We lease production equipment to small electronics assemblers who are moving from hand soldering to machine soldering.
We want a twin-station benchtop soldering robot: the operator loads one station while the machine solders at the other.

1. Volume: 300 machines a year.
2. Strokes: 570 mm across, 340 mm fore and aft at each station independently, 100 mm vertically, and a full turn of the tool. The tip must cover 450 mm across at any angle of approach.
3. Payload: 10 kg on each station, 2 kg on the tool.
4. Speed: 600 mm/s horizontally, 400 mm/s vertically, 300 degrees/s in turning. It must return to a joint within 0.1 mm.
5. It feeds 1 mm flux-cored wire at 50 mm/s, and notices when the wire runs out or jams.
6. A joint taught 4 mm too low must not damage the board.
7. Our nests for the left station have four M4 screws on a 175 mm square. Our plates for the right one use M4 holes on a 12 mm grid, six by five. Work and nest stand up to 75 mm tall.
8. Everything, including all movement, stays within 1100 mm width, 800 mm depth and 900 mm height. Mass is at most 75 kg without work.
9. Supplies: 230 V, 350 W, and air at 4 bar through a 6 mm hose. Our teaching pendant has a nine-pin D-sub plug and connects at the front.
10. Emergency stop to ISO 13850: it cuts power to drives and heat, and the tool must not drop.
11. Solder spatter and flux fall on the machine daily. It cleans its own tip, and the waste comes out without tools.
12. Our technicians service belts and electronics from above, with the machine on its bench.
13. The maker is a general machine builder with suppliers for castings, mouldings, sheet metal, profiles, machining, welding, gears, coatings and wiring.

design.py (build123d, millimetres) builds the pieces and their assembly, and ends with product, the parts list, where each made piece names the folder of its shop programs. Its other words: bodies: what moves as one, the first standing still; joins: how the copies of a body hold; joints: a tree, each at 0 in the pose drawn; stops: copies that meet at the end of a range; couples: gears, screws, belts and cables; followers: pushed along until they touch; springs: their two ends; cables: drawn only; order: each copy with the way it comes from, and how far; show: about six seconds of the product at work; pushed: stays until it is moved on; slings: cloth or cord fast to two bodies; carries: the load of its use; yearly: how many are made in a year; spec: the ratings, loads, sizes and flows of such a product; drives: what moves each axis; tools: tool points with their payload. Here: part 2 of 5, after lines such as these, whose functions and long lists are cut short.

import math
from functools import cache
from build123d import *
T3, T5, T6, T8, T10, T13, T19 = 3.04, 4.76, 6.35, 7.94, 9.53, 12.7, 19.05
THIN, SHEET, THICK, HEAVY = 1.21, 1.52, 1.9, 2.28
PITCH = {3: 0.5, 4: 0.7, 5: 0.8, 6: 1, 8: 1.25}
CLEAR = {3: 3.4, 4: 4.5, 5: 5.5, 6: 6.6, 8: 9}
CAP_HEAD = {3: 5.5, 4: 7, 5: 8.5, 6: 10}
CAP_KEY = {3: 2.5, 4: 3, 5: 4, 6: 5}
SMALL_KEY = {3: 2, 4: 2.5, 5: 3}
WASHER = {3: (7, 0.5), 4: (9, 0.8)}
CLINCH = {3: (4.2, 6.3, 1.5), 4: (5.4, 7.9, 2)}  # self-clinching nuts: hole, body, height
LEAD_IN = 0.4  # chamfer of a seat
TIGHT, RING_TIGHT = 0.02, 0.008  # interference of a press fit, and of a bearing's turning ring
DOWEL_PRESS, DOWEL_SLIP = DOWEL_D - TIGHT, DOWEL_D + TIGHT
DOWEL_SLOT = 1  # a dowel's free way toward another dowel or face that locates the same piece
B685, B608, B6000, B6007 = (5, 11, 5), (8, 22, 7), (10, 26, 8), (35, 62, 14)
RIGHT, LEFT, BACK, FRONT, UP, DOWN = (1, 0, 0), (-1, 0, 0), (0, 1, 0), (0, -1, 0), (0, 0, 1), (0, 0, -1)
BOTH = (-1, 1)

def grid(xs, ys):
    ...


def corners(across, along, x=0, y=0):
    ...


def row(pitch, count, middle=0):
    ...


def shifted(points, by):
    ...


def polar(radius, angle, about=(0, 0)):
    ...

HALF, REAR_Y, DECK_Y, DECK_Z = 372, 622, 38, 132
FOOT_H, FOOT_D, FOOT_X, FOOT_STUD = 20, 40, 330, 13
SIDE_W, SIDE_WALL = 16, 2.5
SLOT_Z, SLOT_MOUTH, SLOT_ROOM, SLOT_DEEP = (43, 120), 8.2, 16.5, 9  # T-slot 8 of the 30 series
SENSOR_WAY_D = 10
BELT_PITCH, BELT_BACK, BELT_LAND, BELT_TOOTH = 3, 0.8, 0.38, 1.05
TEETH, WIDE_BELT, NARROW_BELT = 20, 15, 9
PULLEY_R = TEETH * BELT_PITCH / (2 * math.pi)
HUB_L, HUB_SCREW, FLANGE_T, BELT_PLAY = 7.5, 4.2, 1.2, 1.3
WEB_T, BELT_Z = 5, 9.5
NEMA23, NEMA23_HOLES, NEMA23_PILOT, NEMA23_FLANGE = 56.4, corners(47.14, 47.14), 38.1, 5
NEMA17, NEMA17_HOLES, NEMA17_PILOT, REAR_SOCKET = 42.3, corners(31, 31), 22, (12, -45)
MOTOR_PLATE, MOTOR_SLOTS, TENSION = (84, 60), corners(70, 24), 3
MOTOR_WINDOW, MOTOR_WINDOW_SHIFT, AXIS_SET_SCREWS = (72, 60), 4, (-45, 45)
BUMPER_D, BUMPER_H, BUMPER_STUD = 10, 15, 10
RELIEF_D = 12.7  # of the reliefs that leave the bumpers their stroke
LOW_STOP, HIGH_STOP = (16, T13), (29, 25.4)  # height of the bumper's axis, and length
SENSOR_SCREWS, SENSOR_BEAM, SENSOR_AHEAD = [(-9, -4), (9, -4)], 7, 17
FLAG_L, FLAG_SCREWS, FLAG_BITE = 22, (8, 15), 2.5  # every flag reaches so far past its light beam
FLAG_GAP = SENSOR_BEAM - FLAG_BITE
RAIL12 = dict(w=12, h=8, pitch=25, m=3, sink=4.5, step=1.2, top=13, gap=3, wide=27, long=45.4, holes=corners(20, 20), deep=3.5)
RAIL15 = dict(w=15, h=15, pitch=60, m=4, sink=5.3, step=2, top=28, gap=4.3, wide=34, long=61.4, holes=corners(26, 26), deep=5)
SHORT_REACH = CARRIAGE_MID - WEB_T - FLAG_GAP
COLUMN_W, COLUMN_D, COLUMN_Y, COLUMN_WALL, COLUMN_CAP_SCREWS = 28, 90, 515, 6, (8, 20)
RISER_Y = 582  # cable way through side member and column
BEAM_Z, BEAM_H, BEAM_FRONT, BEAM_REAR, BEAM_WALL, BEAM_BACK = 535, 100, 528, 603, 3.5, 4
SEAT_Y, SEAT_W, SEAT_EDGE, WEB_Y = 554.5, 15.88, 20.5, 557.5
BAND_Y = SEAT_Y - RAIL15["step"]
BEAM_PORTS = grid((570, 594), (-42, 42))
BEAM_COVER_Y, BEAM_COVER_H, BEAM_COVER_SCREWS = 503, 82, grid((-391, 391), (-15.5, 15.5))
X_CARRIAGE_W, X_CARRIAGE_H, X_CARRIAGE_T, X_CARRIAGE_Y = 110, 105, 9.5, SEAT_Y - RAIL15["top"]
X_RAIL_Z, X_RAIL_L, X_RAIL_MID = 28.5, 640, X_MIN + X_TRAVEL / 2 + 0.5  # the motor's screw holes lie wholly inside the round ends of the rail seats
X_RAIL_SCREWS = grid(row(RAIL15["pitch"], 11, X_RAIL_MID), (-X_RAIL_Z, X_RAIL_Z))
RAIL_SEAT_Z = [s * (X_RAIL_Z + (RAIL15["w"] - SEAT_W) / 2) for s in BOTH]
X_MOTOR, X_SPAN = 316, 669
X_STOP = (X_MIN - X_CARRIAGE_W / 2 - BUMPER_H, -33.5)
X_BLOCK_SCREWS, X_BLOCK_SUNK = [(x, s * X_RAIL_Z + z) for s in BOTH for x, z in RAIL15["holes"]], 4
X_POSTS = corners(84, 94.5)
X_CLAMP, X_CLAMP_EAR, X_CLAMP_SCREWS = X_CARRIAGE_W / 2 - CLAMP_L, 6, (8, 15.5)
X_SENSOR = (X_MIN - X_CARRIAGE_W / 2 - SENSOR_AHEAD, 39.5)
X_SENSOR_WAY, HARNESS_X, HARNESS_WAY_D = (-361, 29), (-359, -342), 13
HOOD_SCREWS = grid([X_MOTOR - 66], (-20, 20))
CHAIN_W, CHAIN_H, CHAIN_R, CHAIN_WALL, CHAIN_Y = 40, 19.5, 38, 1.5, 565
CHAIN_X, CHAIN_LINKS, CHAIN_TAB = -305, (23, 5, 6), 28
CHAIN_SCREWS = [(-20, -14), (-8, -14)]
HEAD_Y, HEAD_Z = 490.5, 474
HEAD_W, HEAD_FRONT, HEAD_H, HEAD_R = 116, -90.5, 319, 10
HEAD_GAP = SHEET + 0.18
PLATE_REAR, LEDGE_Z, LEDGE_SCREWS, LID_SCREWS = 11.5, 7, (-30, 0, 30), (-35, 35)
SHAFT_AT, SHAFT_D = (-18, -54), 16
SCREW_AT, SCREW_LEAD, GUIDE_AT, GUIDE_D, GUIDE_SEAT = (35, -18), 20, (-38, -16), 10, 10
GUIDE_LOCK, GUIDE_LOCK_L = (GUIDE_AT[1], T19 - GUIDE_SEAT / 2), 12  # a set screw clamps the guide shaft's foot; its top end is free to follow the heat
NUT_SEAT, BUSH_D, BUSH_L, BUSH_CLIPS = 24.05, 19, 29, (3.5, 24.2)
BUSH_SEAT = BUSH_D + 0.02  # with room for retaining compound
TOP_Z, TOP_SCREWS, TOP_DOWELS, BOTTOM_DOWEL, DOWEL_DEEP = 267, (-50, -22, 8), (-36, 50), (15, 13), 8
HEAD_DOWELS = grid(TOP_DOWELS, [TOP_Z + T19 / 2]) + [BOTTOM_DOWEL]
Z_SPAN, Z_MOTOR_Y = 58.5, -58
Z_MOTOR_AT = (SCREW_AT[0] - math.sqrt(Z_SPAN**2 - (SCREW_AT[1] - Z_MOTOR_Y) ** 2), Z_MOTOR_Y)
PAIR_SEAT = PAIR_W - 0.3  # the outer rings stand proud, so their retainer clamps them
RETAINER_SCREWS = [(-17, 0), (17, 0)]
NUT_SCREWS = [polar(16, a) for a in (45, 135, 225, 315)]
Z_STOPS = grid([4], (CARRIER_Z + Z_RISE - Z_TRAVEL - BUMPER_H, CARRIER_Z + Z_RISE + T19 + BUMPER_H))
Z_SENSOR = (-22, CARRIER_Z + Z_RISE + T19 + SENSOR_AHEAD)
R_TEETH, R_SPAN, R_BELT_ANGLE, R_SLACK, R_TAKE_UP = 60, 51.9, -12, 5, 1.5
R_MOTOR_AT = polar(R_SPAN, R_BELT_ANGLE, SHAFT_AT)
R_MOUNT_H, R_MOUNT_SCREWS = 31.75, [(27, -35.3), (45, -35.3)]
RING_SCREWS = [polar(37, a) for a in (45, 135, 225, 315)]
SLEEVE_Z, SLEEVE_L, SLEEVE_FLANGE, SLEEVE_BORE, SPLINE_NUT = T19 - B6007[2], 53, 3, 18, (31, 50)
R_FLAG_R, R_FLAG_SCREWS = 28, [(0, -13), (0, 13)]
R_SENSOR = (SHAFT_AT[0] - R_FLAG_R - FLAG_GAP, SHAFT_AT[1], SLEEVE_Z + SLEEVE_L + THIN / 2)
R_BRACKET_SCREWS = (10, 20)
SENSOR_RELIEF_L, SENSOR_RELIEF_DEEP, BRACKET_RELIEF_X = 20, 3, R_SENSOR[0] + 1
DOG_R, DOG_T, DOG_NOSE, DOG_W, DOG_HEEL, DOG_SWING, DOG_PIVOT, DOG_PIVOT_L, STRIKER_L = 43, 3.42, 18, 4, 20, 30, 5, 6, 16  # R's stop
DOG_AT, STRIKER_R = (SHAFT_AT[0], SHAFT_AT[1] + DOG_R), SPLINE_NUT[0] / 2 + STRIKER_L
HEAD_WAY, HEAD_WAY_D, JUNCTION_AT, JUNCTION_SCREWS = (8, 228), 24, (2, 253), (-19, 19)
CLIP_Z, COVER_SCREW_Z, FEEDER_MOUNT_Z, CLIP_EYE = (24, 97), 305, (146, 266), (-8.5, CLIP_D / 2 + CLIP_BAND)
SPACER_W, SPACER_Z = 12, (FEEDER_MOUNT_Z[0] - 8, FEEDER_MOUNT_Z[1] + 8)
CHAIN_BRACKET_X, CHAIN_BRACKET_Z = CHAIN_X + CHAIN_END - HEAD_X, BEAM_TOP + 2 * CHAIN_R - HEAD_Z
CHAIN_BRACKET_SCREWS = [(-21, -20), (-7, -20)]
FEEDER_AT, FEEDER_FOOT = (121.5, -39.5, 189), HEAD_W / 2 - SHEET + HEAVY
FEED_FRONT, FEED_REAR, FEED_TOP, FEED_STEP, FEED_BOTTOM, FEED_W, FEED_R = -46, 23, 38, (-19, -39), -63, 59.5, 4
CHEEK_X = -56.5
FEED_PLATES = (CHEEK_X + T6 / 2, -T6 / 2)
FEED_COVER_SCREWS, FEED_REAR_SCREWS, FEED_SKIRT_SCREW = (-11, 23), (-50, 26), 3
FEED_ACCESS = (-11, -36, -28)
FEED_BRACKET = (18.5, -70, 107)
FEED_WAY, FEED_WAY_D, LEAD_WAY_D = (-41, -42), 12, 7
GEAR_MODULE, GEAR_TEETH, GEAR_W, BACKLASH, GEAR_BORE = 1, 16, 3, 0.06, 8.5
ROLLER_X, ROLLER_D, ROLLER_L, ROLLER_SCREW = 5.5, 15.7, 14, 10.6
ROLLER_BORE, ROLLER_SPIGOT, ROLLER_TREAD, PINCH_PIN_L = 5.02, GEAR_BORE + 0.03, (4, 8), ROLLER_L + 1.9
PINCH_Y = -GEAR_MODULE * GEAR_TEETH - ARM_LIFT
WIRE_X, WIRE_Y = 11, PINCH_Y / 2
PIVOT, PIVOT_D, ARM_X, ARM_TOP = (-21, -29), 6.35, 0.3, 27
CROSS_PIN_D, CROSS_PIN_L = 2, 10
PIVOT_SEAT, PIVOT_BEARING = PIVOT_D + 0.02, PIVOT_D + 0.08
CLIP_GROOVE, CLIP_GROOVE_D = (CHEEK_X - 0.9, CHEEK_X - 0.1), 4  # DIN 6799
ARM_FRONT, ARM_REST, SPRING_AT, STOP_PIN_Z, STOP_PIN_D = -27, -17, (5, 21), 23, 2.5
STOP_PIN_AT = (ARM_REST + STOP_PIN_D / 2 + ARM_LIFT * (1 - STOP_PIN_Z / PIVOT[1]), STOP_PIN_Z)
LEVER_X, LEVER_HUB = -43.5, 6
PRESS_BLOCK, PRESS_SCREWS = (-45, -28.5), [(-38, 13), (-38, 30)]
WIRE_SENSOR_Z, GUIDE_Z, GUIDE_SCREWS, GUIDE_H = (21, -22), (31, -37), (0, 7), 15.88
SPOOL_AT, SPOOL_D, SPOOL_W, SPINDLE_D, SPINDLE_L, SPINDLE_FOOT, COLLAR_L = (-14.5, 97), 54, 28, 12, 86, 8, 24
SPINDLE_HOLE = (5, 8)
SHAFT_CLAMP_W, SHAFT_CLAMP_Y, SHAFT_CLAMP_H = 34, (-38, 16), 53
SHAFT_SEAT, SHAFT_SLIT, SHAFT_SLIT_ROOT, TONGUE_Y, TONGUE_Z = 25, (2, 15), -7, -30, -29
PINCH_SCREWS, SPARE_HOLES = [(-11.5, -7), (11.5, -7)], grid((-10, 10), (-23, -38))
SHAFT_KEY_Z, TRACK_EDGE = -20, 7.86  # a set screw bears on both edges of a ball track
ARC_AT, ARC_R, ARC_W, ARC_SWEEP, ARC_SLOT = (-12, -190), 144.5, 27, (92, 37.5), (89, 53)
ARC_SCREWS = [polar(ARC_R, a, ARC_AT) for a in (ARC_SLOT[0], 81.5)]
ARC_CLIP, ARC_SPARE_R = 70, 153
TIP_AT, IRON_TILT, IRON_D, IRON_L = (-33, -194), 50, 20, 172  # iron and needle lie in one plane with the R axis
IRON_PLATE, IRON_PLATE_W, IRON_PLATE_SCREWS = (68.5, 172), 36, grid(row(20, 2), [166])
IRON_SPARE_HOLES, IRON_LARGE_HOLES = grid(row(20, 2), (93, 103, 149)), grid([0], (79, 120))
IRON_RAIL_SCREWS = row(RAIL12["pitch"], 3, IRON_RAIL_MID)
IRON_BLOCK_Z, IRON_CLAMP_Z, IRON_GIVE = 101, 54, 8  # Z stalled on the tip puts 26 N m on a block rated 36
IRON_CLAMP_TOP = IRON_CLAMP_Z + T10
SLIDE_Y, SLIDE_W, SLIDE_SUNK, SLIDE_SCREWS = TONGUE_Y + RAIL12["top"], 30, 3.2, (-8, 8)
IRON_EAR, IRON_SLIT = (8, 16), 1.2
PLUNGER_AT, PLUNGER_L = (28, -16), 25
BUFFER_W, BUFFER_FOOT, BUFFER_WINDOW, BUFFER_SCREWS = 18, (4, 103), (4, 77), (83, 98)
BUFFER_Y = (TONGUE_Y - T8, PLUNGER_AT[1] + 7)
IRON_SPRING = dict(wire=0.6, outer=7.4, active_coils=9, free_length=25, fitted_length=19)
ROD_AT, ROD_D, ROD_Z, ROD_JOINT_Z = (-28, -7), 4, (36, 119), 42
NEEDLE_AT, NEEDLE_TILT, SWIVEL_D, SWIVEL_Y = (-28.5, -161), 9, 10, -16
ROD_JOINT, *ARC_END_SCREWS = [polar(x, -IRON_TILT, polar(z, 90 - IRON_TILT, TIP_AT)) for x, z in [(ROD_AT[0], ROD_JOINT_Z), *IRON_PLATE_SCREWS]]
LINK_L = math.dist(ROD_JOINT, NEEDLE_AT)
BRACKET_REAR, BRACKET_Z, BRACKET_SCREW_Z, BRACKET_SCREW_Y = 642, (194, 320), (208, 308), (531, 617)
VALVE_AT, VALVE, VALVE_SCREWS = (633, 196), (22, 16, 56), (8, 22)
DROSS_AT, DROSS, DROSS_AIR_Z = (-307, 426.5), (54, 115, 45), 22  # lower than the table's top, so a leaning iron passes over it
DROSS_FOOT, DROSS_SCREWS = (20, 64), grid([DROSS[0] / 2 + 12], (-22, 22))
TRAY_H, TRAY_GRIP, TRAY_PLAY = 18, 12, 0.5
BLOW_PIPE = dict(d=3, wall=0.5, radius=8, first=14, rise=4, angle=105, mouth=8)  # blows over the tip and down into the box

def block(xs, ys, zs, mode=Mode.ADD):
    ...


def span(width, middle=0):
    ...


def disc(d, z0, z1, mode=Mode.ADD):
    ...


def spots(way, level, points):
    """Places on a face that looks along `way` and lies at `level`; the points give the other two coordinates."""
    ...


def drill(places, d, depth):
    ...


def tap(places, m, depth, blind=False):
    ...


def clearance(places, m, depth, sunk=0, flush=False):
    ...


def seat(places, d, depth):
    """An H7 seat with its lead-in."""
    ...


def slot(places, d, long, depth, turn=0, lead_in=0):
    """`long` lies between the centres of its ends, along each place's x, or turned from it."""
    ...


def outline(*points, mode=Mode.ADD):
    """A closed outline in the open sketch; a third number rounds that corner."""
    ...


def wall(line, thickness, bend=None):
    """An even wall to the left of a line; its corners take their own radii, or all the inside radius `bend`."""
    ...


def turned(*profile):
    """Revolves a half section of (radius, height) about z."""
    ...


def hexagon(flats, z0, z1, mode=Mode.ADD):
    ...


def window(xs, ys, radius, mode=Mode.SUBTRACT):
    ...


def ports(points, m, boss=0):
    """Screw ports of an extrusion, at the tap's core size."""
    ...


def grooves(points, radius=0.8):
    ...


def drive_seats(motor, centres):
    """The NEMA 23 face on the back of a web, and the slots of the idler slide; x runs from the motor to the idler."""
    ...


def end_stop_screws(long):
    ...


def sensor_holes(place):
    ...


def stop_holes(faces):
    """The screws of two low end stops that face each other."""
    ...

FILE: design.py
def beam_section():
    inside = span(BEAM_H - 2 * BEAM_WALL)
    with BuildSketch(Plane.YZ) as section:
        window((BEAM_FRONT, BEAM_REAR), span(BEAM_H), 1, Mode.ADD)
        outline((BEAM_FRONT, inside[0]), (BAND_Y, inside[0]), (BAND_Y, -SEAT_EDGE), (WEB_Y, -SEAT_EDGE, 0.5), (WEB_Y, SEAT_EDGE, 0.5), (BAND_Y, SEAT_EDGE), (BAND_Y, inside[1]), (BEAM_FRONT, inside[1]), mode=Mode.SUBTRACT)
        window((WEB_Y + WEB_T, BEAM_REAR - BEAM_BACK), inside, 1)
        for y, z in BEAM_PORTS:
            ys = (WEB_Y, y + 4.3) if y < RISER_Y else (y - 4.3, BEAM_REAR - 0.5)
            window(ys, (z - math.copysign(4.5, z), math.copysign(BEAM_H / 2 - 0.5, z)), 2, Mode.ADD)
        ports(BEAM_PORTS, 5)
    return section.sketch


def make_beam():
    with BuildPart() as beam:
        extrude(beam_section(), HALF, both=True)
        with BuildSketch(Plane.XZ.offset(-SEAT_Y)):  # rail seats; their outer walls are the datum shoulders
            with Locations(*grid([X_RAIL_MID], RAIL_SEAT_Z)):
                SlotCenterToCenter(X_RAIL_L, SEAT_W)
        extrude(amount=RAIL15["step"], mode=Mode.SUBTRACT)
        drive_seats(X_DRIVE, X_SPAN)
        with BuildSketch(Plane.XZ.offset(-BEAM_REAR)):
            window(span(MOTOR_WINDOW[0], X_MOTOR + MOTOR_WINDOW_SHIFT), span(MOTOR_WINDOW[1]), 5, Mode.ADD)
        extrude(amount=BEAM_BACK, mode=Mode.SUBTRACT)
        tap(spots(LEFT, -HALF, BEAM_PORTS) + spots(RIGHT, HALF, BEAM_PORTS), 5, 16)
        tap(spots(FRONT, SEAT_Y, X_RAIL_SCREWS), 4, WEB_Y + WEB_T - SEAT_Y)
        tap(sensor_holes(X_SENSOR_SEAT), 3, 6, blind=True)
        drill(spots(FRONT, BAND_Y, [X_SENSOR_WAY]), SENSOR_WAY_D, WEB_Y + WEB_T - BAND_Y)
        tap(spots(FRONT, BAND_Y, shifted(end_stop_screws(HIGH_STOP[1]), X_STOP)), 4, 6, blind=True)
        tap(spots(BACK, BEAM_REAR, HOOD_SCREWS), 4, BEAM_BACK)
        tap(spots(UP, BEAM_H / 2, shifted(CHAIN_SCREWS, (CHAIN_X, CHAIN_Y))), 3, BEAM_WALL)
        drill(spots(UP, BEAM_H / 2, [(x, RISER_Y) for x in HARNESS_X]), HARNESS_WAY_D, BEAM_WALL)
    return beam.part


def beam_cover_section():
    edge = BEAM_COVER_H / 2
    side = [(COLUMN_Y, edge), (COLUMN_Y - 5, edge, 3), (BEAM_COVER_Y, 26, 10)]
    with BuildSketch(Plane.YZ) as section:
        wall(side + [(p[0], -p[1], *p[2:]) for p in side[::-1]], 2.5)
        for _, z in BEAM_COVER_SCREWS[:2]:  # ribs beside each screw bear on the columns
            for s in BOTH:
                window((BEAM_COVER_Y + 1, COLUMN_Y), span(2.5, z + s * 4.5), 0.5, Mode.ADD)
    return section.sketch


def make_beam_cover():
    with BuildPart() as cover:
        extrude(beam_cover_section(), HALF + COLUMN_W - 1, both=True)
        clearance(spots(FRONT, BEAM_COVER_Y, BEAM_COVER_SCREWS), 4, 3)
    return cover.part


def make_motor_hood():
    with BuildPart() as hood:
        with BuildSketch():
            wall([(-74, 0), (-48, 0), (-48, 26), (52, 26), (52, 1)], SHEET, SHEET)
        extrude(amount=34, both=True)
        clearance(spots(BACK, SHEET, shifted(HOOD_SCREWS, (-X_MOTOR, 0))), 4, SHEET)
    return hood.part


def make_x_carriage():
    """Its four posts reach round the beam cover to the head."""
    front = HEAD_Y + T10 - X_CARRIAGE_Y
    with BuildPart() as carriage:
        block(span(X_CARRIAGE_W), (front, 0), span(X_CARRIAGE_H))
        block(span(X_CARRIAGE_W), (front, -X_CARRIAGE_T), span(BEAM_COVER_H + 2), Mode.SUBTRACT)
        block(span(50), (front, -X_CARRIAGE_T), span(X_CARRIAGE_H), Mode.SUBTRACT)
        clearance(spots(FRONT, -X_CARRIAGE_T, X_BLOCK_SCREWS), 4, X_CARRIAGE_T, sunk=X_BLOCK_SUNK)
        tap(spots(LEFT, -X_CARRIAGE_W / 2, [(-X_CARRIAGE_T / 2, -z) for z in X_CLAMP_SCREWS]), 3, 8, blind=True)
        tap(spots(FRONT, front, X_POSTS), 5, 14, blind=True)
        tap(spots(LEFT, -X_CARRIAGE_W / 2, [(-X_CARRIAGE_T / 2, X_SENSOR[1] - z) for z in FLAG_SCREWS]), 3, 8, blind=True)
    return carriage.part


# ---------------------------------------------------------------- head


def head_plan(rear):
    half, front, radius = HEAD_W / 2 - HEAD_GAP, HEAD_FRONT + HEAD_GAP, HEAD_R - SHEET
    outline((-half, front, radius), (half, front, radius), (half, rear), (-half, rear))


def make_back_plate():
    half, top = HEAD_W / 2 - SHEET, HEAD_H - T5
    with BuildPart() as plate:
        block(span(2 * half), (0, T10), (LEDGE_Z, top))
        clearance(spots(FRONT, 0, shifted(X_POSTS, (0, BEAM_Z - HEAD_Z))), 5, T10, sunk=5.3)
        clearance(spots(FRONT, 0, [(x, TOP_Z + T19 / 2) for x in TOP_SCREWS]), 5, T10)
        tap(spots(FRONT, 0, stop_holes(Z_STOPS) + shifted(CHAIN_BRACKET_SCREWS, (CHAIN_BRACKET_X, CHAIN_BRACKET_Z))), 4, T10)
        drill(spots(FRONT, 0, HEAD_DOWELS), DOWEL_PRESS, T10)
        tap(sensor_holes(Z_SENSOR_SEAT) + spots(FRONT, 0, [(R_SENSOR[0] + x, R_SENSOR[2]) for x in R_BRACKET_SCREWS]), 3, T10)
        tap(spots(FRONT, 0, shifted([(x, 0) for x in JUNCTION_SCREWS], JUNCTION_AT)), 3, T10)
        drill(spots(FRONT, 0, [HEAD_WAY]), HEAD_WAY_D, T10)
        tap(spots(DOWN, LEDGE_Z, [(x, T10 / 2) for x in LEDGE_SCREWS]) + spots(UP, top, [(x, T10 / 2) for x in LID_SCREWS]), 4, 11, blind=True)
        for s in BOTH:
            tap(spots((s, 0, 0), s * half, grid([T10 / 2], (*CLIP_Z, COVER_SCREW_Z))), 4, 9, blind=True)
        tap(spots(RIGHT, half, grid([T10 / 2], FEEDER_MOUNT_Z)), 4, 9, blind=True)
    return plate.part


def make_bottom_plate():
    left = HEAD_GAP - HEAD_W / 2
    with BuildPart() as plate:
        with BuildSketch():
            head_plan(PLATE_REAR)
        extrude(amount=T19)
        block(span(HEAD_W), (0, PLATE_REAR), (LEDGE_Z, T19), Mode.SUBTRACT)
        seat(spots(UP, T19, [SHAFT_AT]), *B6007[1:])  # 6007 bearing
        drill(spots(UP, T19, [SHAFT_AT]), 56, T19)
        seat(spots(UP, T19, [SCREW_AT]), B608[1], B608[2] + 0.3)  # floating 608 bearing
        drill(spots(UP, T19, [SCREW_AT]), 18, 9)
        seat(spots(UP, T19, [GUIDE_AT]), GUIDE_D, GUIDE_SEAT)
        tap(spots(LEFT, left, [GUIDE_LOCK]), 4, GUIDE_AT[0] - left)
        tap(spots(UP, T19, shifted(RING_SCREWS, SHAFT_AT)), 3, 8, blind=True)
        tap(spots(UP, T19, R_MOUNT_SCREWS + [DOG_AT]), 4, 10.5, blind=True)
        slot(spots(BACK, 0, [BOTTOM_DOWEL]), DOWEL_SLIP, DOWEL_SLOT, DOWEL_DEEP, turn=90, lead_in=LEAD_IN)  # the ledge sets the height
        clearance(spots(DOWN, 0, [(x, T10 / 2) for x in LEDGE_SCREWS]), 4, LEDGE_Z, sunk=4.2)
    return plate.part


def make_top_plate():
    with BuildPart() as plate:
        with BuildSketch():
            head_plan(0)
            window(span(NEMA23 + TENSION + 1, Z_MOTOR_AT[0]), (2 * HEAD_FRONT, Z_MOTOR_Y + NEMA23 / 2 + 1.5), 7)
        extrude(amount=T19)
        seat(spots(DOWN, 0, [SCREW_AT]), B6000[1], PAIR_SEAT)  # two 6000 bearings
        drill(spots(DOWN, 0, [SCREW_AT]), 21, T19)
        seat(spots(DOWN, 0, [GUIDE_AT]), GUIDE_D, GUIDE_SEAT)
        tap(spots(DOWN, 0, shifted(RETAINER_SCREWS, SCREW_AT)), 3, 8, blind=True)
        tap(spots(UP, T19, shifted(MOTOR_SLOTS, Z_MOTOR_AT)), 4, 8, blind=True)
        tap(spots(BACK, 0, [(x, T19 / 2) for x in TOP_SCREWS]), 5, 13, blind=True)
        slot(spots(BACK, 0, grid(TOP_DOWELS[:1], [T19 / 2])), DOWEL_SLIP, DOWEL_SLOT, DOWEL_DEEP, lead_in=LEAD_IN)
        seat(spots(BACK, 0, grid(TOP_DOWELS[1:], [T19 / 2])), DOWEL_SLIP, DOWEL_DEEP)
    return plate.part


def make_nut_carrier():
    with BuildPart() as carrier:
        with BuildSketch():
            outline((-52, -2, 4), (-52, -31, 4), (-41, -40, 8), (-41, -73, 12), (5, -73, 12), (5, -36, 7), (54, -36, 4), (54, -2, 4))
        extrude(amount=T19)
        slot(spots(DOWN, 0, [R_SENSOR[:2]]), RELIEF_D, SENSOR_RELIEF_L, SENSOR_RELIEF_DEEP)  # clears R's sensor while the lower bumper gives
        block((-HEAD_W / 2, BRACKET_RELIEF_X), (HEAD_FRONT, 0), (0, SENSOR_RELIEF_DEEP), Mode.SUBTRACT)  # and its bracket
        seat(spots(UP, T19, [SHAFT_AT]), B6000[1], PAIR_SEAT)  # two 6000 bearings
        drill(spots(UP, T19, [SHAFT_AT]), 21, T19)
        seat(spots(UP, T19, [SCREW_AT]), NUT_SEAT, T19)  # ball nut
        seat(spots(UP, T19, [GUIDE_AT]), BUSH_SEAT, T19)  # LM10UU ball bush
        tap(spots(UP, T19, shifted(NUT_SCREWS, SCREW_AT)), 4, 12, blind=True)
        tap(spots(UP, T19, shifted(RETAINER_SCREWS, SHAFT_AT) + [(Z_SENSOR[0] + x, -FLAG_GAP - SHORT_REACH) for x in FLAG_SCREWS]), 3, 8, blind=True)
    return carrier.part


def retainer(outer, inner, screws):
    with BuildPart() as ring:
        with BuildSketch():
            Circle(outer / 2)
            for x, y in screws:
                SlotCenterPoint((x / 2, y / 2), (x, y), 8)
            Circle(inner / 2, mode=Mode.SUBTRACT)
        extrude(amount=THICK)
        clearance(spots(UP, THICK, screws), 3, THICK)
    return ring.part


def make_small_retainer():
    return retainer(30, 22, RETAINER_SCREWS)


def make_large_retainer():
    plain = retainer(67, 56, RING_SCREWS)
    with BuildPart() as ring:
        add(plain)
        with BuildSketch():  # the stop dog swings on this ear
            window(span(14), (30, DOG_R + 7), 3, Mode.ADD)
        extrude(amount=THICK)
        drill(spots(UP, THICK, [(0, DOG_R)]), DOG_PIVOT + 0.2, THICK)
    return ring.part


def make_stop_dog():
    """The sleeve's long set screw swings it over until a heel meets the back plate: R makes one full turn and no more."""
    sin, cos = math.sin(math.radians(DOG_SWING)), math.cos(math.radians(DOG_SWING))
    rear = (-DOG_AT[1] - 1 - (DOG_HEEL / 2 - 1) * sin) / cos + 1
    side = [(DOG_W / 2, -DOG_NOSE, 1.5), (DOG_W / 2, -8, 2), (DOG_HEEL / 2, 0, 2), (DOG_HEEL / 2, rear, 1)]
    with BuildPart() as dog:
        with BuildSketch():
            outline(*side, *[(-p[0], *p[1:]) for p in side[::-1]])
            Circle(DOG_PIVOT / 2 + 0.1, mode=Mode.SUBTRACT)
        extrude(amount=DOG_T)
    return dog.part


def sleeve_screws(radius):
    return [Rot(0, 0, a) * p for a in (0, 90) for p in spots(RIGHT, radius, [(0, T19 - SLEEVE_Z + HUB_SCREW)])]


def make_spline_sleeve():
    journal, bore, end = (B6007[0] + RING_TIGHT) / 2, SPLINE_NUT[0] / 2 + 0.01, SPLINE_NUT[1] - SLEEVE_FLANGE
    with BuildPart() as sleeve:
        turned((bore + LEAD_IN, -SLEEVE_FLANGE), (21, -SLEEVE_FLANGE), (21, 0), (journal, 0), (journal, SLEEVE_L - 0.8), (journal - 0.8, SLEEVE_L), (SLEEVE_BORE / 2, SLEEVE_L), (SLEEVE_BORE / 2, end), (bore, end), (bore, LEAD_IN - SLEEVE_FLANGE))
        drill(sleeve_screws(18), 4.1, 4)
        tap(spots(UP, SLEEVE_L, R_FLAG_SCREWS), 3, SLEEVE_L - end)
    return sleeve.part


def make_r_flag():
    """Its edge marks the middle of R's range. A search for it that sets off the wrong way ends on the stop dog and turns back."""
    with BuildPart() as flag:
        with BuildSketch():
            Circle(R_FLAG_R)
            Rectangle(60, 30, align=(Align.CENTER, Align.MIN), mode=Mode.SUBTRACT)
            Circle(17.5)
            Circle(9, mode=Mode.SUBTRACT)
        extrude(amount=THIN)
        clearance(spots(UP, THIN, R_FLAG_SCREWS), 3, THIN)
    return flag.part


def make_r_sensor_bracket():
    with BuildPart() as bracket:
        with BuildSketch(Plane.XY.offset(-10)):
            wall([(R_BRACKET_SCREWS[1] + 5, 0), (-THICK, 0), (-THICK, R_SENSOR[1] - 14)], THICK, THICK)
        extrude(amount=16)
        clearance(spots(FRONT, -THICK, [(x, 0) for x in R_BRACKET_SCREWS]), 3, THICK)
        drill(spots(RIGHT, 0, shifted(SENSOR_SCREWS, (R_SENSOR[1], 0))), CLINCH[3][0], THICK)
    return bracket.part


def make_r_motor_mount():
    slots = shifted(R_MOUNT_SCREWS, ((R_SLACK - R_TAKE_UP) / 2 - R_MOTOR_AT[0], -R_MOTOR_AT[1]))
    with BuildPart() as mount:
        with BuildSketch():
            outline((-21, -21, 3), (21.5, -21, 4), (21.5, 34, 2), (-12, 34, 2), (-21, 20, 3))
            with Locations(*slots):
                SlotCenterToCenter(R_SLACK + R_TAKE_UP, CLEAR[4], mode=Mode.SUBTRACT)
            Circle(NEMA17_PILOT / 2 + 0.15, mode=Mode.SUBTRACT)  # NEMA 17 face
        extrude(amount=T6)
        clearance(spots(UP, T6, NEMA17_HOLES), 3, T6)
    return mount.part


def make_r_motor_post():
    with BuildPart() as post:
        block(span(30, (R_MOUNT_SCREWS[0][0] + R_MOUNT_SCREWS[1][0]) / 2), span(T13, R_MOUNT_SCREWS[0][1] - 1), (0, R_MOUNT_H - T6))
        clearance(spots(UP, R_MOUNT_H - T6, R_MOUNT_SCREWS), 4, R_MOUNT_H)
    return post.part


def make_head_cover():
    """It is notched round the feeder's spacer, and comes off forward with the feeder in place."""
    half = HEAD_W / 2
    with BuildPart() as cover:
        with BuildSketch():
            wall([(-half, PLATE_REAR), (-half, HEAD_FRONT), (half, HEAD_FRONT), (half, PLATE_REAR)], SHEET, HEAD_R - SHEET)
        extrude(amount=HEAD_H)
        with BuildSketch(Plane.YZ.offset(half)):
            window((T10 / 2 - SPACER_W / 2 - 1, 2 * PLATE_REAR), (SPACER_Z[0] - 1, SPACER_Z[1] + 1), 2, Mode.ADD)
        extrude(amount=-SHEET, mode=Mode.SUBTRACT)
        clearance(spots(RIGHT, half, grid([T10 / 2], (*CLIP_Z, COVER_SCREW_Z))), 4, HEAD_W)
    return cover.part


def make_feeder_spacer():
    with BuildPart() as spacer:
        with BuildSketch(Plane.YZ):
            window(span(SPACER_W), SPACER_Z, 2, Mode.ADD)
        extrude(amount=-HEAVY)
        clearance(spots(RIGHT, 0, grid([0], FEEDER_MOUNT_Z)), 4, HEAVY)
    return spacer.part


def make_head_lid():
    with BuildPart() as lid:
        with BuildSketch():
            head_plan(PLATE_REAR)
        extrude(amount=T5)
        clearance(spots(UP, T5, [(x, T10 / 2) for x in LID_SCREWS]), 4, T5, flush=True)
    return lid.part


def make_chain_bracket():
    chain = CHAIN_Y - HEAD_Y - T10
    with BuildPart() as bracket:
        with BuildSketch(Plane.YZ):
            wall([(chain + CHAIN_W / 2, 0), (0, 0), (0, -28)], THICK, THICK)
        extrude(amount=-CHAIN_TAB)
        clearance(spots(FRONT, 0, CHAIN_BRACKET_SCREWS), 4, THICK)
        drill(spots(UP, 0, shifted(CHAIN_SCREWS, (0, chain))), CLINCH[3][0], THICK)
    return bracket.part


# ---------------------------------------------------------------- wire feeder


def feeder_plate(x):
    """What body and cheek share: the outline under the covers, the lever shaft's bearing, and the tapped edges."""
    front, top, bottom = FEED_FRONT + THIN, FEED_TOP - THIN - 0.2, FEED_BOTTOM + THIN
    step_y, step_z = FEED_STEP[0] + THIN + 0.2, FEED_STEP[1] + THIN + 0.2
    with BuildSketch(Plane.YZ.offset(x), mode=Mode.PRIVATE) as side:
        outline((FEED_REAR, top), (front, top, 4.5), (front, step_z, 4.5), (step_y, step_z, 3.5), (step_y, bottom, 4.5), (FEED_REAR, bottom))
    extrude(side.sketch, T6 / 2, both=True)
    drill(spots(RIGHT, x + T6 / 2, [PIVOT]), PIVOT_BEARING, T6)
    tap(spots(FRONT, front, [(x, z) for z in FEED_COVER_SCREWS]) + spots(DOWN, bottom, [(x, FEED_SKIRT_SCREW)]), 3, 6, blind=True)
    tap(spots(BACK, FEED_REAR, [(x, z) for z in FEED_REAR_SCREWS]), 3, 8, blind=True)


def make_feeder_body():
    with BuildPart() as body:
        feeder_plate(FEED_PLATES[1])
        drill(spots(RIGHT, 0, [(0, 0)]), NEMA17_PILOT + 0.1, T6)  # NEMA 17 face
        clearance(spots(RIGHT, 0, NEMA17_HOLES), 3, T6, flush=True)
        tap(spots(RIGHT, 0, grid(GUIDE_SCREWS, WIRE_SENSOR_Z + GUIDE_Z) + PRESS_SCREWS), 3, T6)
        drill(spots(RIGHT, 0, [STOP_PIN_AT]), STOP_PIN_D - TIGHT, T6)
    return body.part


def make_feeder_cheek():
    with BuildPart() as cheek:
        feeder_plate(0)
    return cheek.part


def make_feeder_cover():
    with BuildPart() as cover:
        with BuildSketch(Plane.YZ):
            wall([(FEED_REAR - 0.5, FEED_TOP), (FEED_FRONT, FEED_TOP), (FEED_FRONT, FEED_STEP[1]), (FEED_STEP[0] - 3, FEED_STEP[1])], THIN, FEED_R)
        extrude(amount=-FEED_W)
        block(span(T13 + 3, LEVER_X + T13 / 2), (FEED_FRONT, 0), (FEED_BOTTOM, -22), Mode.SUBTRACT)  # the lever's slot
        clearance(spots(FRONT, FEED_FRONT, grid(FEED_PLATES, FEED_COVER_SCREWS)), 3, THIN)
        drill(spots(DOWN, FEED_STEP[1], [FEED_ACCESS[:2]]) + spots(FRONT, FEED_FRONT, [FEED_ACCESS[::2]]), 4.5, THIN)
    return cover.part


def make_feeder_skirt():
    with BuildPart() as skirt:
        with BuildSketch(Plane.YZ):
            wall([(FEED_STEP[0], FEED_STEP[1] - 2.5), (FEED_STEP[0], FEED_BOTTOM), (FEED_REAR - 0.5, FEED_BOTTOM)], THIN, FEED_R)
        extrude(amount=-FEED_W)
        clearance(spots(DOWN, FEED_BOTTOM, [(x, FEED_SKIRT_SCREW) for x in FEED_PLATES]), 3, THIN)
    return skirt.part


def make_feeder_bracket():
    right, low, high = FEED_BRACKET
    left = FEEDER_FOOT - FEEDER_AT[0]
    with BuildPart() as bracket:
        with BuildSketch(Plane.XY.offset(low)):
            wall([(left, PLATE_REAR - FEEDER_AT[1] + 1), (left, FEED_REAR), (right, FEED_REAR)], T3, T3)
        extrude(amount=high - low)
        clearance(spots(LEFT, left, [(T10 / 2 - FEEDER_AT[1], z - FEEDER_AT[2]) for z in FEEDER_MOUNT_Z]), 4, T3)
        clearance(spots(FRONT, FEED_REAR, grid(FEED_PLATES, FEED_REAR_SCREWS)), 3, T3)
        clearance(spots(FRONT, FEED_REAR, [SPOOL_AT]), 5, T3)
        drill(spots(FRONT, FEED_REAR, [FEED_WAY]), FEED_WAY_D, T3)
        drill(spots(FRONT, FEED_REAR, [(GUIDE_H / 2, z) for z in WIRE_SENSOR_Z]), LEAD_WAY_D, T3)
    return bracket.part


def make_feed_roller():
    bore, spigot, tread = ROLLER_BORE / 2, ROLLER_SPIGOT / 2, ROLLER_D / 2
    near, far = ROLLER_TREAD
    with BuildPart() as roller:
        turned((bore, 0), (spigot - 0.3, 0), (spigot, 0.3), (spigot, GEAR_W), (6, GEAR_W), (6, near, 0.6), (tread, near), (tread, far), (6, far, 0.6), (6, ROLLER_L - 0.5), (5.5, ROLLER_L), (bore, ROLLER_L))
        tap(spots(RIGHT, 6, [(0, ROLLER_SCREW)]), 3, 6)
    return roller.part


def make_feed_gear():
    pitch = GEAR_MODULE * GEAR_TEETH / 2
    base, root, tip = pitch * math.cos(math.radians(20)), pitch - 1.25 * GEAR_MODULE, pitch + GEAR_MODULE

    def flank(r):
        involute = lambda a: math.tan(a) - a
        return math.degrees((math.pi * GEAR_MODULE / 2 - BACKLASH) / (2 * pitch) + involute(math.radians(20)) - involute(math.acos(min(base / r, 1))))

    radii = (base, (base + pitch) / 2, pitch, (pitch + tip) / 2, tip)
    with BuildPart() as gear:
        with BuildSketch():
            with BuildLine():
                for k in range(GEAR_TEETH):
                    a, step = 360 * k / GEAR_TEETH, 360 / GEAR_TEETH
                    for s in BOTH:
                        Line(polar(root, a + s * flank(base)), polar(base, a + s * flank(base)))
                        Spline(*[polar(r, a + s * flank(r)) for r in radii])
                    ThreePointArc(polar(tip, a - flank(tip)), polar(tip, a), polar(tip, a + flank(tip)))
                    ThreePointArc(polar(root, a + flank(base)), polar(root, a + step / 2), polar(root, a + step - flank(base)))
            make_face()
            Circle(GEAR_BORE / 2, mode=Mode.SUBTRACT)
        extrude(amount=GEAR_W)
    return gear.part

def make_pinch_arm():
    with BuildPart() as arm:
        with BuildSketch(Plane.YZ.offset(ARM_X)):
            outline((ARM_FRONT, -36, 2), (-14.5, -36, 2), (-14.5, -14, 5), (-9, -5, 4), (-9, 5, 4), (ARM_REST, 15, 5), (ARM_REST, ARM_TOP, 1), (ARM_FRONT, ARM_TOP, 0.5))
        extrude(amount=T10)
        block((ROLLER_X - 0.2, T13), (ARM_FRONT, 0), span(20), Mode.SUBTRACT)
        drill(spots(RIGHT, T13, [PIVOT]), PIVOT_SEAT, T13)
        tap(spots(RIGHT, T13, [(PINCH_Y, 0)]), 3, T13)
        drill(spots(FRONT, ARM_FRONT, [(SPRING_AT[0], PIVOT[1])]), CROSS_PIN_D, 13)
        drill(spots(FRONT, ARM_FRONT, [SPRING_AT]), 5.5, 3)
    return arm.part


def make_pinch_pin():
    """A screw through it clamps it to the arm; the roller runs on it."""
    run = ROLLER_L + 0.4
    with BuildPart() as pin:
        turned((1.55, 0), (2.48, 0), (2.48, run), (3.75, run), (3.75, PINCH_PIN_L), (1.55, PINCH_PIN_L))
    return pin.part


def make_lever_shaft():
    r, root, (a, b), left, right = PIVOT_D / 2, CLIP_GROOVE_D / 2, CLIP_GROOVE, CHEEK_X - 2.8, ARM_X + T10
    with BuildPart() as shaft:
        turned((0, left), (r - 0.3, left), (r, left + 0.3), (r, a), (root, a), (root, b), (r, b), (r, right - 0.3), (r - 0.3, right), (0, right))
        drill(spots(RIGHT, r, [(0, SPRING_AT[0])]) + spots(BACK, r, [(0, LEVER_X + T13 / 2)]), CROSS_PIN_D, PIVOT_D)
    return shaft.part


def make_release_lever():
    (y, z), hub = PIVOT, LEVER_HUB
    with BuildPart() as lever:
        with BuildSketch(Plane.YZ):
            outline((y + hub, z + hub, 4), (-43, z + hub, 8), (-43, -64, 1.5), (-38, -64, 1.5), (-36, z - hub, 4), (y + hub, z - hub, 3))
        extrude(amount=T13)
        drill(spots(RIGHT, T13, [PIVOT]), PIVOT_SEAT, T13)
        drill(spots(DOWN, z - hub, [(T13 / 2, y)]), CROSS_PIN_D, 2 * hub)
    return lever.part


def make_pressure_block():
    with BuildPart() as body:
        block((0, T13), PRESS_BLOCK, (9, 35))
        drill(spots(FRONT, PRESS_BLOCK[0], [SPRING_AT]), 6 - PITCH[6], PRESS_BLOCK[1] - PRESS_BLOCK[0])
        tap(spots(FRONT, PRESS_BLOCK[0], [SPRING_AT]), 6, 12)
        clearance(spots(RIGHT, T13, PRESS_SCREWS), 3, T13, sunk=3.3)
    return body.part


def make_guide_block():
    with BuildPart() as body:
        block((0, GUIDE_H), (WIRE_Y - 5, 11), span(T8))
        tap(spots(UP, T8 / 2, [(WIRE_X, WIRE_Y)]), 5, T8)
        clearance(spots(RIGHT, GUIDE_H, [(y, 0) for y in GUIDE_SCREWS]), 3, GUIDE_H)
    return body.part


def make_spool_spindle():
    r = SPINDLE_D / 2 - 0.03
    with BuildPart() as spindle:
        turned((0, 0), (8.5, 0), (8.5, SPINDLE_FOOT), (r, SPINDLE_FOOT), (r, SPINDLE_L - 1), (r - 1, SPINDLE_L), (0, SPINDLE_L))
        tap(spots(DOWN, 0, [(0, 0)]), 5, 11, blind=True)
        drill(spots(UP, SPINDLE_L, [(0, 0)]), *SPINDLE_HOLE)
    return spindle.part


def make_spool_collar():
    r = SPINDLE_D / 2
    with BuildPart() as collar:
        turned((r, 0), (9, 0), (9, COLLAR_L - 1), (8, COLLAR_L), (r, COLLAR_L))
        tap(spots(RIGHT, 9, [(0, COLLAR_L / 2)]), 3, 9)
    return collar.part


# ---------------------------------------------------------------- tool


def make_shaft_clamp():
    half, (front, rear) = SHAFT_CLAMP_W / 2, SHAFT_CLAMP_Y
    with BuildPart() as clamp:
        block((-half, half), (front, rear), (-SHAFT_CLAMP_H, 0))
        block((-half, half), (TONGUE_Y, rear), (-SHAFT_CLAMP_H, TONGUE_Z), Mode.SUBTRACT)
        seat(spots(UP, 0, [(0, 0)]), SHAFT_D, SHAFT_SEAT)
        clearance(spots(LEFT, -half, PINCH_SCREWS), 3, half, sunk=8)
        tap(spots(LEFT, 0, PINCH_SCREWS), 3, 9, blind=True)
        block(span(SHAFT_SLIT[0]), (front, rear), (-SHAFT_SLIT[1], 0), Mode.SUBTRACT)
        block(span(SHAFT_SLIT[0]), (SHAFT_SLIT_ROOT, rear), (TONGUE_Z, 0), Mode.SUBTRACT)
        tap(spots(LEFT, -half, [(0, SHAFT_KEY_Z)]), 5, half - SHAFT_D / 4)
        tap(spots(FRONT, front, ARC_SCREWS), 4, TONGUE_Y - front)
        tap(spots(FRONT, front, SPARE_HOLES), 3, 4, blind=True)
    return clamp.part


def make_arc_bracket():
    start, end = ARC_SWEEP
    with BuildPart() as arc:
        with BuildSketch(Plane.XZ) as band:
            with Locations(ARC_AT):
                Circle(ARC_R + ARC_W / 2)
                Circle(ARC_R - ARC_W / 2, mode=Mode.SUBTRACT)
            Polygon(ARC_AT, polar(2 * ARC_R, end, ARC_AT), polar(2 * ARC_R, start, ARC_AT), align=None, mode=Mode.INTERSECT)
            fillet(band.vertices(), 3)
            SlotArc(Edge.make_three_point_arc(*[polar(ARC_R, a, ARC_AT) for a in (ARC_SLOT[0], sum(ARC_SLOT) / 2, ARC_SLOT[1])]), CLEAR[4], mode=Mode.SUBTRACT)
        extrude(amount=-T6)
        clearance(spots(BACK, T6, ARC_END_SCREWS), 4, T6)
        clearance(spots(BACK, T6, [polar(ARC_SPARE_R, ARC_CLIP, ARC_AT)]), 3, T6)
    return arc.part


def make_iron_plate():
    with BuildPart() as plate:
        with BuildSketch(Plane.XZ):
            window(span(IRON_PLATE_W), IRON_PLATE, 1.5, Mode.ADD)
        extrude(amount=T8)
        tap(spots(BACK, 0, IRON_PLATE_SCREWS), 4, T8)
        tap(spots(BACK, 0, IRON_SPARE_HOLES), 3, T8)
        clearance(spots(BACK, 0, IRON_LARGE_HOLES), 5, T8)
        tap(spots(BACK, 0, grid([0], IRON_RAIL_SCREWS)), 3, 5.3, blind=True)
        tap(spots(RIGHT, IRON_PLATE_W / 2, [(-T8 / 2, z) for z in BUFFER_SCREWS]), 3, 7, blind=True)
    return plate.part


def make_iron_slide():
    with BuildPart() as slide:
        block(span(SLIDE_W), (0, T6), (IRON_CLAMP_TOP, IRON_BLOCK_Z + SLIDE_W / 2))
        clearance(spots(BACK, T6, shifted(RAIL12["holes"], (0, IRON_BLOCK_Z))), 3, T6, sunk=SLIDE_SUNK)
        tap(spots(DOWN, IRON_CLAMP_TOP, [(x, T6 / 2) for x in SLIDE_SCREWS]), 3, 8, blind=True)
    return slide.part


def make_iron_clamp():
    ear, ear_y = IRON_EAR
    with BuildPart() as clamp:
        with BuildSketch():
            outline((-34, -22, 2), (33, -22, 2), (33, -9, 2), (14, -7, 4), (14, 7, 4), (ear, 12, 4), (ear, 21, 1), (-ear, 21, 1), (-ear, 12, 4), (-14, 7, 4), (-14, -1, 4), (-34, -1, 2))
        extrude(amount=T10)
        seat(spots(UP, T10, [(0, 0)]), IRON_D, T10)
        clearance(spots(RIGHT, ear, [(ear_y, T10 / 2)]), 3, ear)
        tap(spots(RIGHT, 0, [(ear_y, T10 / 2)]), 3, ear)
        block(span(IRON_SLIT), (0, 22), (0, T10), Mode.SUBTRACT)
        clearance(spots(UP, T10, [(x, SLIDE_Y + T6 / 2) for x in SLIDE_SCREWS]), 3, T10)
        tap(spots(UP, T10, [PLUNGER_AT]), 4, T10)
        drill(spots(UP, T10, [ROD_AT]), ROD_D + 0.1, T10)
        tap(spots(LEFT, -34, [(ROD_AT[1], T10 / 2)]), 3, 34 + ROD_AT[0])
    return clamp.part


def make_buffer_block():
    side, top = IRON_PLATE_W / 2, IRON_CLAMP_TOP + PLUNGER_L
    with BuildPart() as body:
        block((side, side + BUFFER_W), BUFFER_Y, (IRON_CLAMP_TOP + IRON_GIVE, top))
        block((side, side + BUFFER_FOOT[0]), BUFFER_Y, (top, BUFFER_FOOT[1]))
        drill(spots(DOWN, IRON_CLAMP_TOP, [PLUNGER_AT]), 5.5, PLUNGER_L)
        drill(spots(DOWN, IRON_CLAMP_TOP, [PLUNGER_AT]), 8.2, IRON_SPRING["fitted_length"])
        block(span(BUFFER_WINDOW[0], PLUNGER_AT[0]), BUFFER_Y, (IRON_CLAMP_TOP, BUFFER_WINDOW[1]), Mode.SUBTRACT)
        clearance(spots(RIGHT, side + BUFFER_W, [(TONGUE_Y - T8 / 2, z) for z in BUFFER_SCREWS]), 3, BUFFER_W, sunk=BUFFER_W - BUFFER_FOOT[0])
    return body.part


def make_needle_rod():
    with BuildPart() as rod:
        disc(ROD_D, 0, ROD_Z[1] - ROD_Z[0])
    return rod.part


def swivel(reach):
    """A post that turns on its end screw and holds a 4 mm rod across it, `reach` from its foot."""
    r, high = SWIVEL_D / 2, reach + 4.5
    with BuildPart() as post:
        turned((0, 0), (r - 0.4, 0), (r, 0.4), (r, high), (0, high))
        tap(spots(DOWN, 0, [(0, 0)]), 3, 4, blind=True)
        drill(spots(BACK, r, [(0, reach)]), ROD_D + 0.1, SWIVEL_D)
        tap(spots(LEFT, -r, [(0, reach)]), 3, r)
    return post.part


def make_rod_swivel():
    return swivel(ROD_AT[1] - SWIVEL_Y)


def make_needle_swivel():
    return swivel(-SWIVEL_Y)


def make_needle_link():
    with BuildPart() as link:
        with BuildSketch():
            RectangleRounded(LINK_L + 9, 9, 1.5)
        extrude(amount=T3)
        clearance(spots(UP, T3, [(s * LINK_L / 2, 0) for s in BOTH]), 3, T3)
    return link.part


# ---------------------------------------------------------------- station bracket and dross box


def make_station_bracket():
    with BuildPart() as plate:
        with BuildSketch(Plane.YZ):
            window((COLUMN_Y + 1, BRACKET_REAR), BRACKET_Z, 2, Mode.ADD)
            with Locations(*[(BRACKET_SCREW_Y[1], z) for z in BRACKET_SCREW_Z]):
                SlotCenterToCenter(12, CLEAR[4], mode=Mode.SUBTRACT)
        extrude(amount=T3)
        clearance(spots(RIGHT, T3, [(BRACKET_SCREW_Y[0], z) for z in BRACKET_SCREW_Z]), 4, T3)
        tap(spots(RIGHT, T3, [(VALVE_AT[0], VALVE_AT[1] + z) for z in VALVE_SCREWS]), 3, T3)
    return plate.part


def make_dross_box_back():
    """The top, with the opening for the tip, and the left wall, which ends above the tray."""
    wide, deep, high = DROSS
    with BuildPart() as back:
        with BuildSketch(Plane.XZ):
            wall([(wide / 2 - HEAVY, high), (-wide / 2, high), (-wide / 2, TRAY_H + 2 * TRAY_PLAY)], HEAVY, HEAVY)
        extrude(amount=deep / 2 - HEAVY, both=True)
        fillet(back.edges().filter_by(Axis.Z).group_by(Axis.X)[-1], HEAVY + 0.3)
        with BuildSketch(Plane.XY.offset(high)):
            RectangleRounded(30, 92, 6)
        extrude(amount=-HEAVY, mode=Mode.SUBTRACT)
    return back.part


def make_dross_box_wall():
    """Front, right wall and rear; its foot is screwed to the deck outside the box."""
    (wide, deep, high), (out, long) = DROSS, DROSS_FOOT
    with BuildPart() as side:
        with BuildSketch():
            wall([(-wide / 2, -deep / 2), (wide / 2, -deep / 2), (wide / 2, deep / 2), (-wide / 2, deep / 2)], HEAVY, HEAVY)
        extrude(amount=high)
        block((0, wide), span(long + 6), (0, 3 * HEAVY), Mode.SUBTRACT)  # reliefs beside the foot
        with BuildSketch(Plane.XZ):
            wall([(wide / 2 - HEAVY, 4 * HEAVY), (wide / 2 - HEAVY, 0), (wide / 2 + out, 0)], HEAVY, HEAVY)
        extrude(amount=long / 2, both=True)
        clearance(spots(UP, HEAVY, DROSS_SCREWS), 4, HEAVY)
        tap(spots(FRONT, -deep / 2, [(0, DROSS_AIR_Z)]), 5, HEAVY)
    return side.part


def make_dross_tray():
    """It stands on the deck, and is pulled out to the left by its lip."""
    left, right, half, bend = -DROSS[0] / 2, DROSS[0] / 2 - HEAVY, DROSS[1] / 2 - HEAVY - TRAY_PLAY, 2.5 * THIN
    with BuildPart() as tray:
        with BuildSketch(Plane.XZ):
            wall([(left - TRAY_GRIP, TRAY_H - THIN), (left, TRAY_H - THIN), (left, 0), (right, 0), (right, TRAY_H)], THIN, THIN)
        extrude(amount=half - bend, both=True)
        with BuildSketch(Plane.YZ.offset(left + bend)):
            wall([(-half, TRAY_H), (-half, 0), (half, 0), (half, TRAY_H)], THIN, THIN)
        extrude(amount=right - left - 2 * bend)
    return tray.part


def make_blow_pipe():
    p = BLOW_PIPE
    with BuildPart() as pipe:
        with BuildLine(Plane.YZ) as path:
            Line((0, 0), (p["first"], 0))
            bend = JernArc((p["first"], 0), (1, 0), p["radius"], 90)
            rise = Line(bend @ 1, bend @ 1 + (0, p["rise"]))
            crook = JernArc(rise @ 1, (0, 1), p["radius"], -p["angle"])
            Line(crook @ 1, crook @ 1 + (crook % 1) * p["mouth"])
        with BuildSketch(Plane.XZ):
            Circle(p["d"] / 2)
            Circle(p["d"] / 2 - p["wall"], mode=Mode.SUBTRACT)
        sweep(path=path.line)
    return pipe.part


# ---------------------------------------------------------------- bought parts


@cache
def make_screw(name):
    """ISO 4762, 7380, 10642, 4026, or 10644 with its captive washer, by its name."""
    kind, size = name.split(" M")
    m, length = map(int, size.split("x"))
    washer, under = WASHER[m] if kind == "ISO10644" else (0, 0)
    length -= under
    tip = [(0, -length), (0.38 * m, -length), (m / 2, 0.12 * m - length)]
    with BuildPart() as screw:
        if kind in ("ISO4762", "ISO10644"):
            head, top = CAP_HEAD[m] / 2, m + under
            turned(*tip, (m / 2, 0), (head, 0), (head, top - 0.1 * m), (head - 0.1 * m, top), (0, top))
            hexagon(CAP_KEY[m], top - 0.55 * m, top, Mode.SUBTRACT)
            if washer:
                disc(washer, 0, under)
        elif kind == "ISO7380":
            turned(*tip, (m / 2, 0), (0.95 * m, 0), (0.95 * m, 0.08 * m), (0.65 * m, 0.55 * m, 0.5 * m), (0, 0.55 * m))
            hexagon(SMALL_KEY[m], 0.22 * m, m, Mode.SUBTRACT)
        elif kind == "ISO10642":
            turned(*tip, (m / 2, -0.62 * m), (1.12 * m, 0), (0, 0))
            hexagon(SMALL_KEY[m], -0.44 * m, 0, Mode.SUBTRACT)
        else:
            turned(*tip, (m / 2, 0), (0, 0))
            hexagon(m / 2, -0.39 * length, 0, Mode.SUBTRACT)
    return screw.part


def make_ring(bore, outside, width):
    with BuildPart() as ring:
        disc(outside, 0, width)
        disc(bore, 0, width, Mode.SUBTRACT)
    return ring.part


def make_inner_ring(bore, outside, width):
    return make_ring(bore, bore + 0.32 * (outside - bore), width)


def make_outer_ring(bore, outside, width):
    return make_ring(bore + 0.32 * (outside - bore) + 0.4, outside, width)


def make_spring(spring):
    return make_ring(spring["outer"] - 2 * spring["wire"], spring["outer"], spring["fitted_length"])


def make_pin(d, length):
    with BuildPart() as pin:
        disc(d, 0, length)
        chamfer(pin.edges().filter_by(GeomType.CIRCLE), min(0.5, d / 10))
    return pin.part


def make_nut(thread, flats, high):
    with BuildPart() as nut:
        hexagon(flats, 0, high)
        disc(thread, 0, high, Mode.SUBTRACT)
    return nut.part


def make_clinch_nut(m):
    hole, body, high = CLINCH[m]
    with BuildPart() as nut:
        turned((m / 2, -0.9), (hole / 2, -0.9), (hole / 2, 0), (body / 2, 0), (body / 2, high), (m / 2, high))
    return nut.part


def make_ball_bush():
    with BuildPart() as bush:
        disc(BUSH_D - 0.01, 0, BUSH_L)
        for z in BUSH_CLIPS:
            disc(BUSH_D, z, z + 1.3, Mode.SUBTRACT)
        disc(18, 0, BUSH_L)
        disc(GUIDE_D + 0.04, 0, BUSH_L, Mode.SUBTRACT)  # its balls run on the h6 shaft with 0.01 of play at most
    return bush.part


def make_circlip():
    with BuildPart() as clip:
        with BuildSketch():
            Circle(11.2)
            window((-13, -9), span(9), 1.5, Mode.ADD)
            Circle(9, mode=Mode.SUBTRACT)
            window((-14, -7), span(1.2), 0.3)
            grooves([(-11, s * 2.6) for s in BOTH], 1)
        extrude(amount=1.2)
    return clip.part


def make_cross_pin():
    with BuildPart() as pin:
        disc(CROSS_PIN_D, -CROSS_PIN_L, 0)
        chamfer(pin.edges().filter_by(GeomType.CIRCLE), 0.45, 0.2)
        disc(CROSS_PIN_D - 0.8, -CROSS_PIN_L, 0, Mode.SUBTRACT)
        block(span(0.24), (-CROSS_PIN_D, 0), (-CROSS_PIN_L, 0), Mode.SUBTRACT)
    return pin.part


def make_e_clip():
    with BuildPart() as clip:
        disc(9, 0, 0.7)
        disc(4, 0, 0.7, Mode.SUBTRACT)
        block(span(3.3), (0, 5), (0, 0.7), Mode.SUBTRACT)
    return clip.part


def make_slot_nut():
    with BuildPart() as nut:
        block(span(20), span(15), (-6, 0))
        block(span(20), span(7.8), (0, 1.2))
        with Locations((6.5, 0, SIDE_WALL - SLOT_DEEP + 1.75)):  # a sprung ball keeps it where it is put
            Sphere(1.75)
        disc(6, -6, 1.2, Mode.SUBTRACT)
    return nut.part


def make_foot():
    with BuildPart() as foot:
        turned((0, -FOOT_H), (16.8, -FOOT_H, 2), (FOOT_D / 2, -2), (0, -2))
    return foot.part


def make_stud(plate, thick, m, length):
    with BuildPart() as stud:
        disc(plate, 0, thick)
        disc(m, -length, 0)
    return stud.part


def make_bumper():
    with BuildPart() as bumper:
        turned((0, 1.5), (BUMPER_D / 2, 1.5), (BUMPER_D / 2, BUMPER_H, 1), (0, BUMPER_H))
    return bumper.part


def rail_section(size, play):
    w, h = size["w"] / 2 + play, size["h"]
    side = [(w, -play), (w, 0.45 * h), (w - 0.12 * h, 0.58 * h), (w - 0.12 * h, 0.68 * h), (w, 0.8 * h), (w, h + play)]
    with BuildSketch(Plane.YZ, mode=Mode.PRIVATE) as section:
        outline(*side, *[(-y, z) for y, z in side[::-1]])
    return section.sketch


def make_rail(size, length):
    holes = spots(UP, size["h"], [(x, 0) for x in row(size["pitch"], int((length - 10) // size["pitch"]) + 1)])
    with BuildPart() as rail:
        extrude(rail_section(size, 0), length / 2, both=True)
        drill(holes, size["m"] + 0.5, size["h"])
        drill(holes, CAP_HEAD[size["m"]] + 0.5, size["sink"])
    return rail.part


def make_rail_block(size):
    with BuildPart() as body:
        block(span(0.7 * size["long"]), span(size["wide"]), (size["gap"], size["top"]))
        block(span(size["long"]), span(size["wide"] - 0.8), (size["gap"], size["top"] - 0.6))  # end caps with wipers
        extrude(rail_section(size, 0.05), size["long"], both=True, mode=Mode.SUBTRACT)
        tap(spots(UP, size["top"], size["holes"]), size["m"], size["deep"])
    return body.part


def make_motor_57(length):
    with BuildPart() as motor:
        with BuildSketch() as flange:
            Rectangle(NEMA23, NEMA23)
            chamfer(flange.vertices(), 3)
        extrude(amount=-length)
        with BuildSketch(Plane.XY.offset(-NEMA23_FLANGE)):
            with Locations(*corners(NEMA23, NEMA23)):
                RectangleRounded(19.5, 19.5, 4)
        extrude(amount=-length, mode=Mode.SUBTRACT)
        disc(NEMA23_PILOT, 0, 1.6)
        disc(8.1, -20, 2, Mode.SUBTRACT)
        drill(spots(UP, 0, NEMA23_HOLES), 5.2, NEMA23_FLANGE)
        block((NEMA23 / 2, NEMA23 / 2 + 4), span(16), (-53, -45))  # keyed socket
    return motor.part


def make_motor_42(rear_socket=False):
    with BuildPart() as motor:
        with BuildSketch() as flange:
            Rectangle(NEMA17, NEMA17)
            chamfer(flange.vertices(), 4.5)
        extrude(amount=-40)
        disc(NEMA17_PILOT, 0, 2)
        disc(5.1, -15, 2, Mode.SUBTRACT)
        tap(spots(UP, 0, NEMA17_HOLES), 3, 4.5)
        if rear_socket:  # keyed socket
            block(span(6, REAR_SOCKET[0]), span(14), (REAR_SOCKET[1], -40))
        else:
            block((NEMA17 / 2, NEMA17 / 2 + 3), span(14), (-38, -32))
    return motor.part


def make_motor_shaft(d, length):
    with BuildPart() as shaft:
        turned((0, -14), (d / 2, -14), (d / 2, length - 0.4), (d / 2 - 0.4, length), (0, length))
        block((d / 2 - 0.5, d), span(d), (4, length), Mode.SUBTRACT)
    return shaft.part


def belt_middle(width):
    return HUB_L + FLANGE_T + (width + BELT_PLAY) / 2


def pulley_teeth(teeth, z):
    r = teeth * BELT_PITCH / (2 * math.pi) - BELT_LAND
    with BuildSketch(Plane.XY.offset(z), mode=Mode.PRIVATE) as section:
        Circle(r)
        with PolarLocations(r, teeth, 180 / teeth):
            Polygon((0.3, 1.2), (-1.25, 0.65), (-1.25, -0.65), (0.3, -1.2), align=None, mode=Mode.SUBTRACT)
    return section.sketch


def make_pulley(teeth, width, bore, hub, screws):
    """screws: thread and directions of the set screws."""
    r, face = teeth * BELT_PITCH / (2 * math.pi) - BELT_LAND, width + BELT_PLAY
    with BuildPart() as pulley:
        extrude(pulley_teeth(teeth, HUB_L + FLANGE_T), face)
        for z in (HUB_L, HUB_L + FLANGE_T + face):
            disc(2 * r + 4, z, z + FLANGE_T)
        disc(hub, 0, HUB_L)
        disc(bore, 0, 3 * face, Mode.SUBTRACT)
        tap([Rot(0, 0, a) * p for a in screws[1] for p in spots(RIGHT, hub / 2, [(0, HUB_SCREW)])], screws[0], hub / 2)
    return pulley.part


def make_axis_pulley():
    """Without a hub, so the belt runs 14.5 from the motor's face; z = 0 is the belt's middle, and two set screws lie between the teeth."""
    r, face = PULLEY_R - BELT_LAND, WIDE_BELT + BELT_PLAY
    with BuildPart() as pulley:
        extrude(pulley_teeth(TEETH, 0), face / 2, both=True)
        for s in BOTH:
            disc(21, s * face / 2, s * (face / 2 + FLANGE_T))
        disc(8, -face, face, Mode.SUBTRACT)
        tap(axis_set_screws(r, r), 3, r)
    return pulley.part


def axis_set_screws(*radii):
    return [Rot(0, 0, a) * spots(RIGHT, r, [(0, 0)])[0] for a, r in zip(AXIS_SET_SCREWS, radii)]


def belt_run(n1, n2, centres):
    """Pitch radii, the runs' slant and a run's length."""
    r1, r2 = (n * BELT_PITCH / (2 * math.pi) for n in (n1, n2))
    slant = math.asin((r1 - r2) / centres)
    return r1, r2, slant, centres * math.cos(slant)


def pulley_turns(n1, n2, centres):
    """How both pulleys stand to the line of centres when they mesh with their belt."""
    _, r2, slant, run = belt_run(n1, n2, centres)
    return -math.degrees(slant), math.degrees(run % BELT_PITCH / r2 - slant)
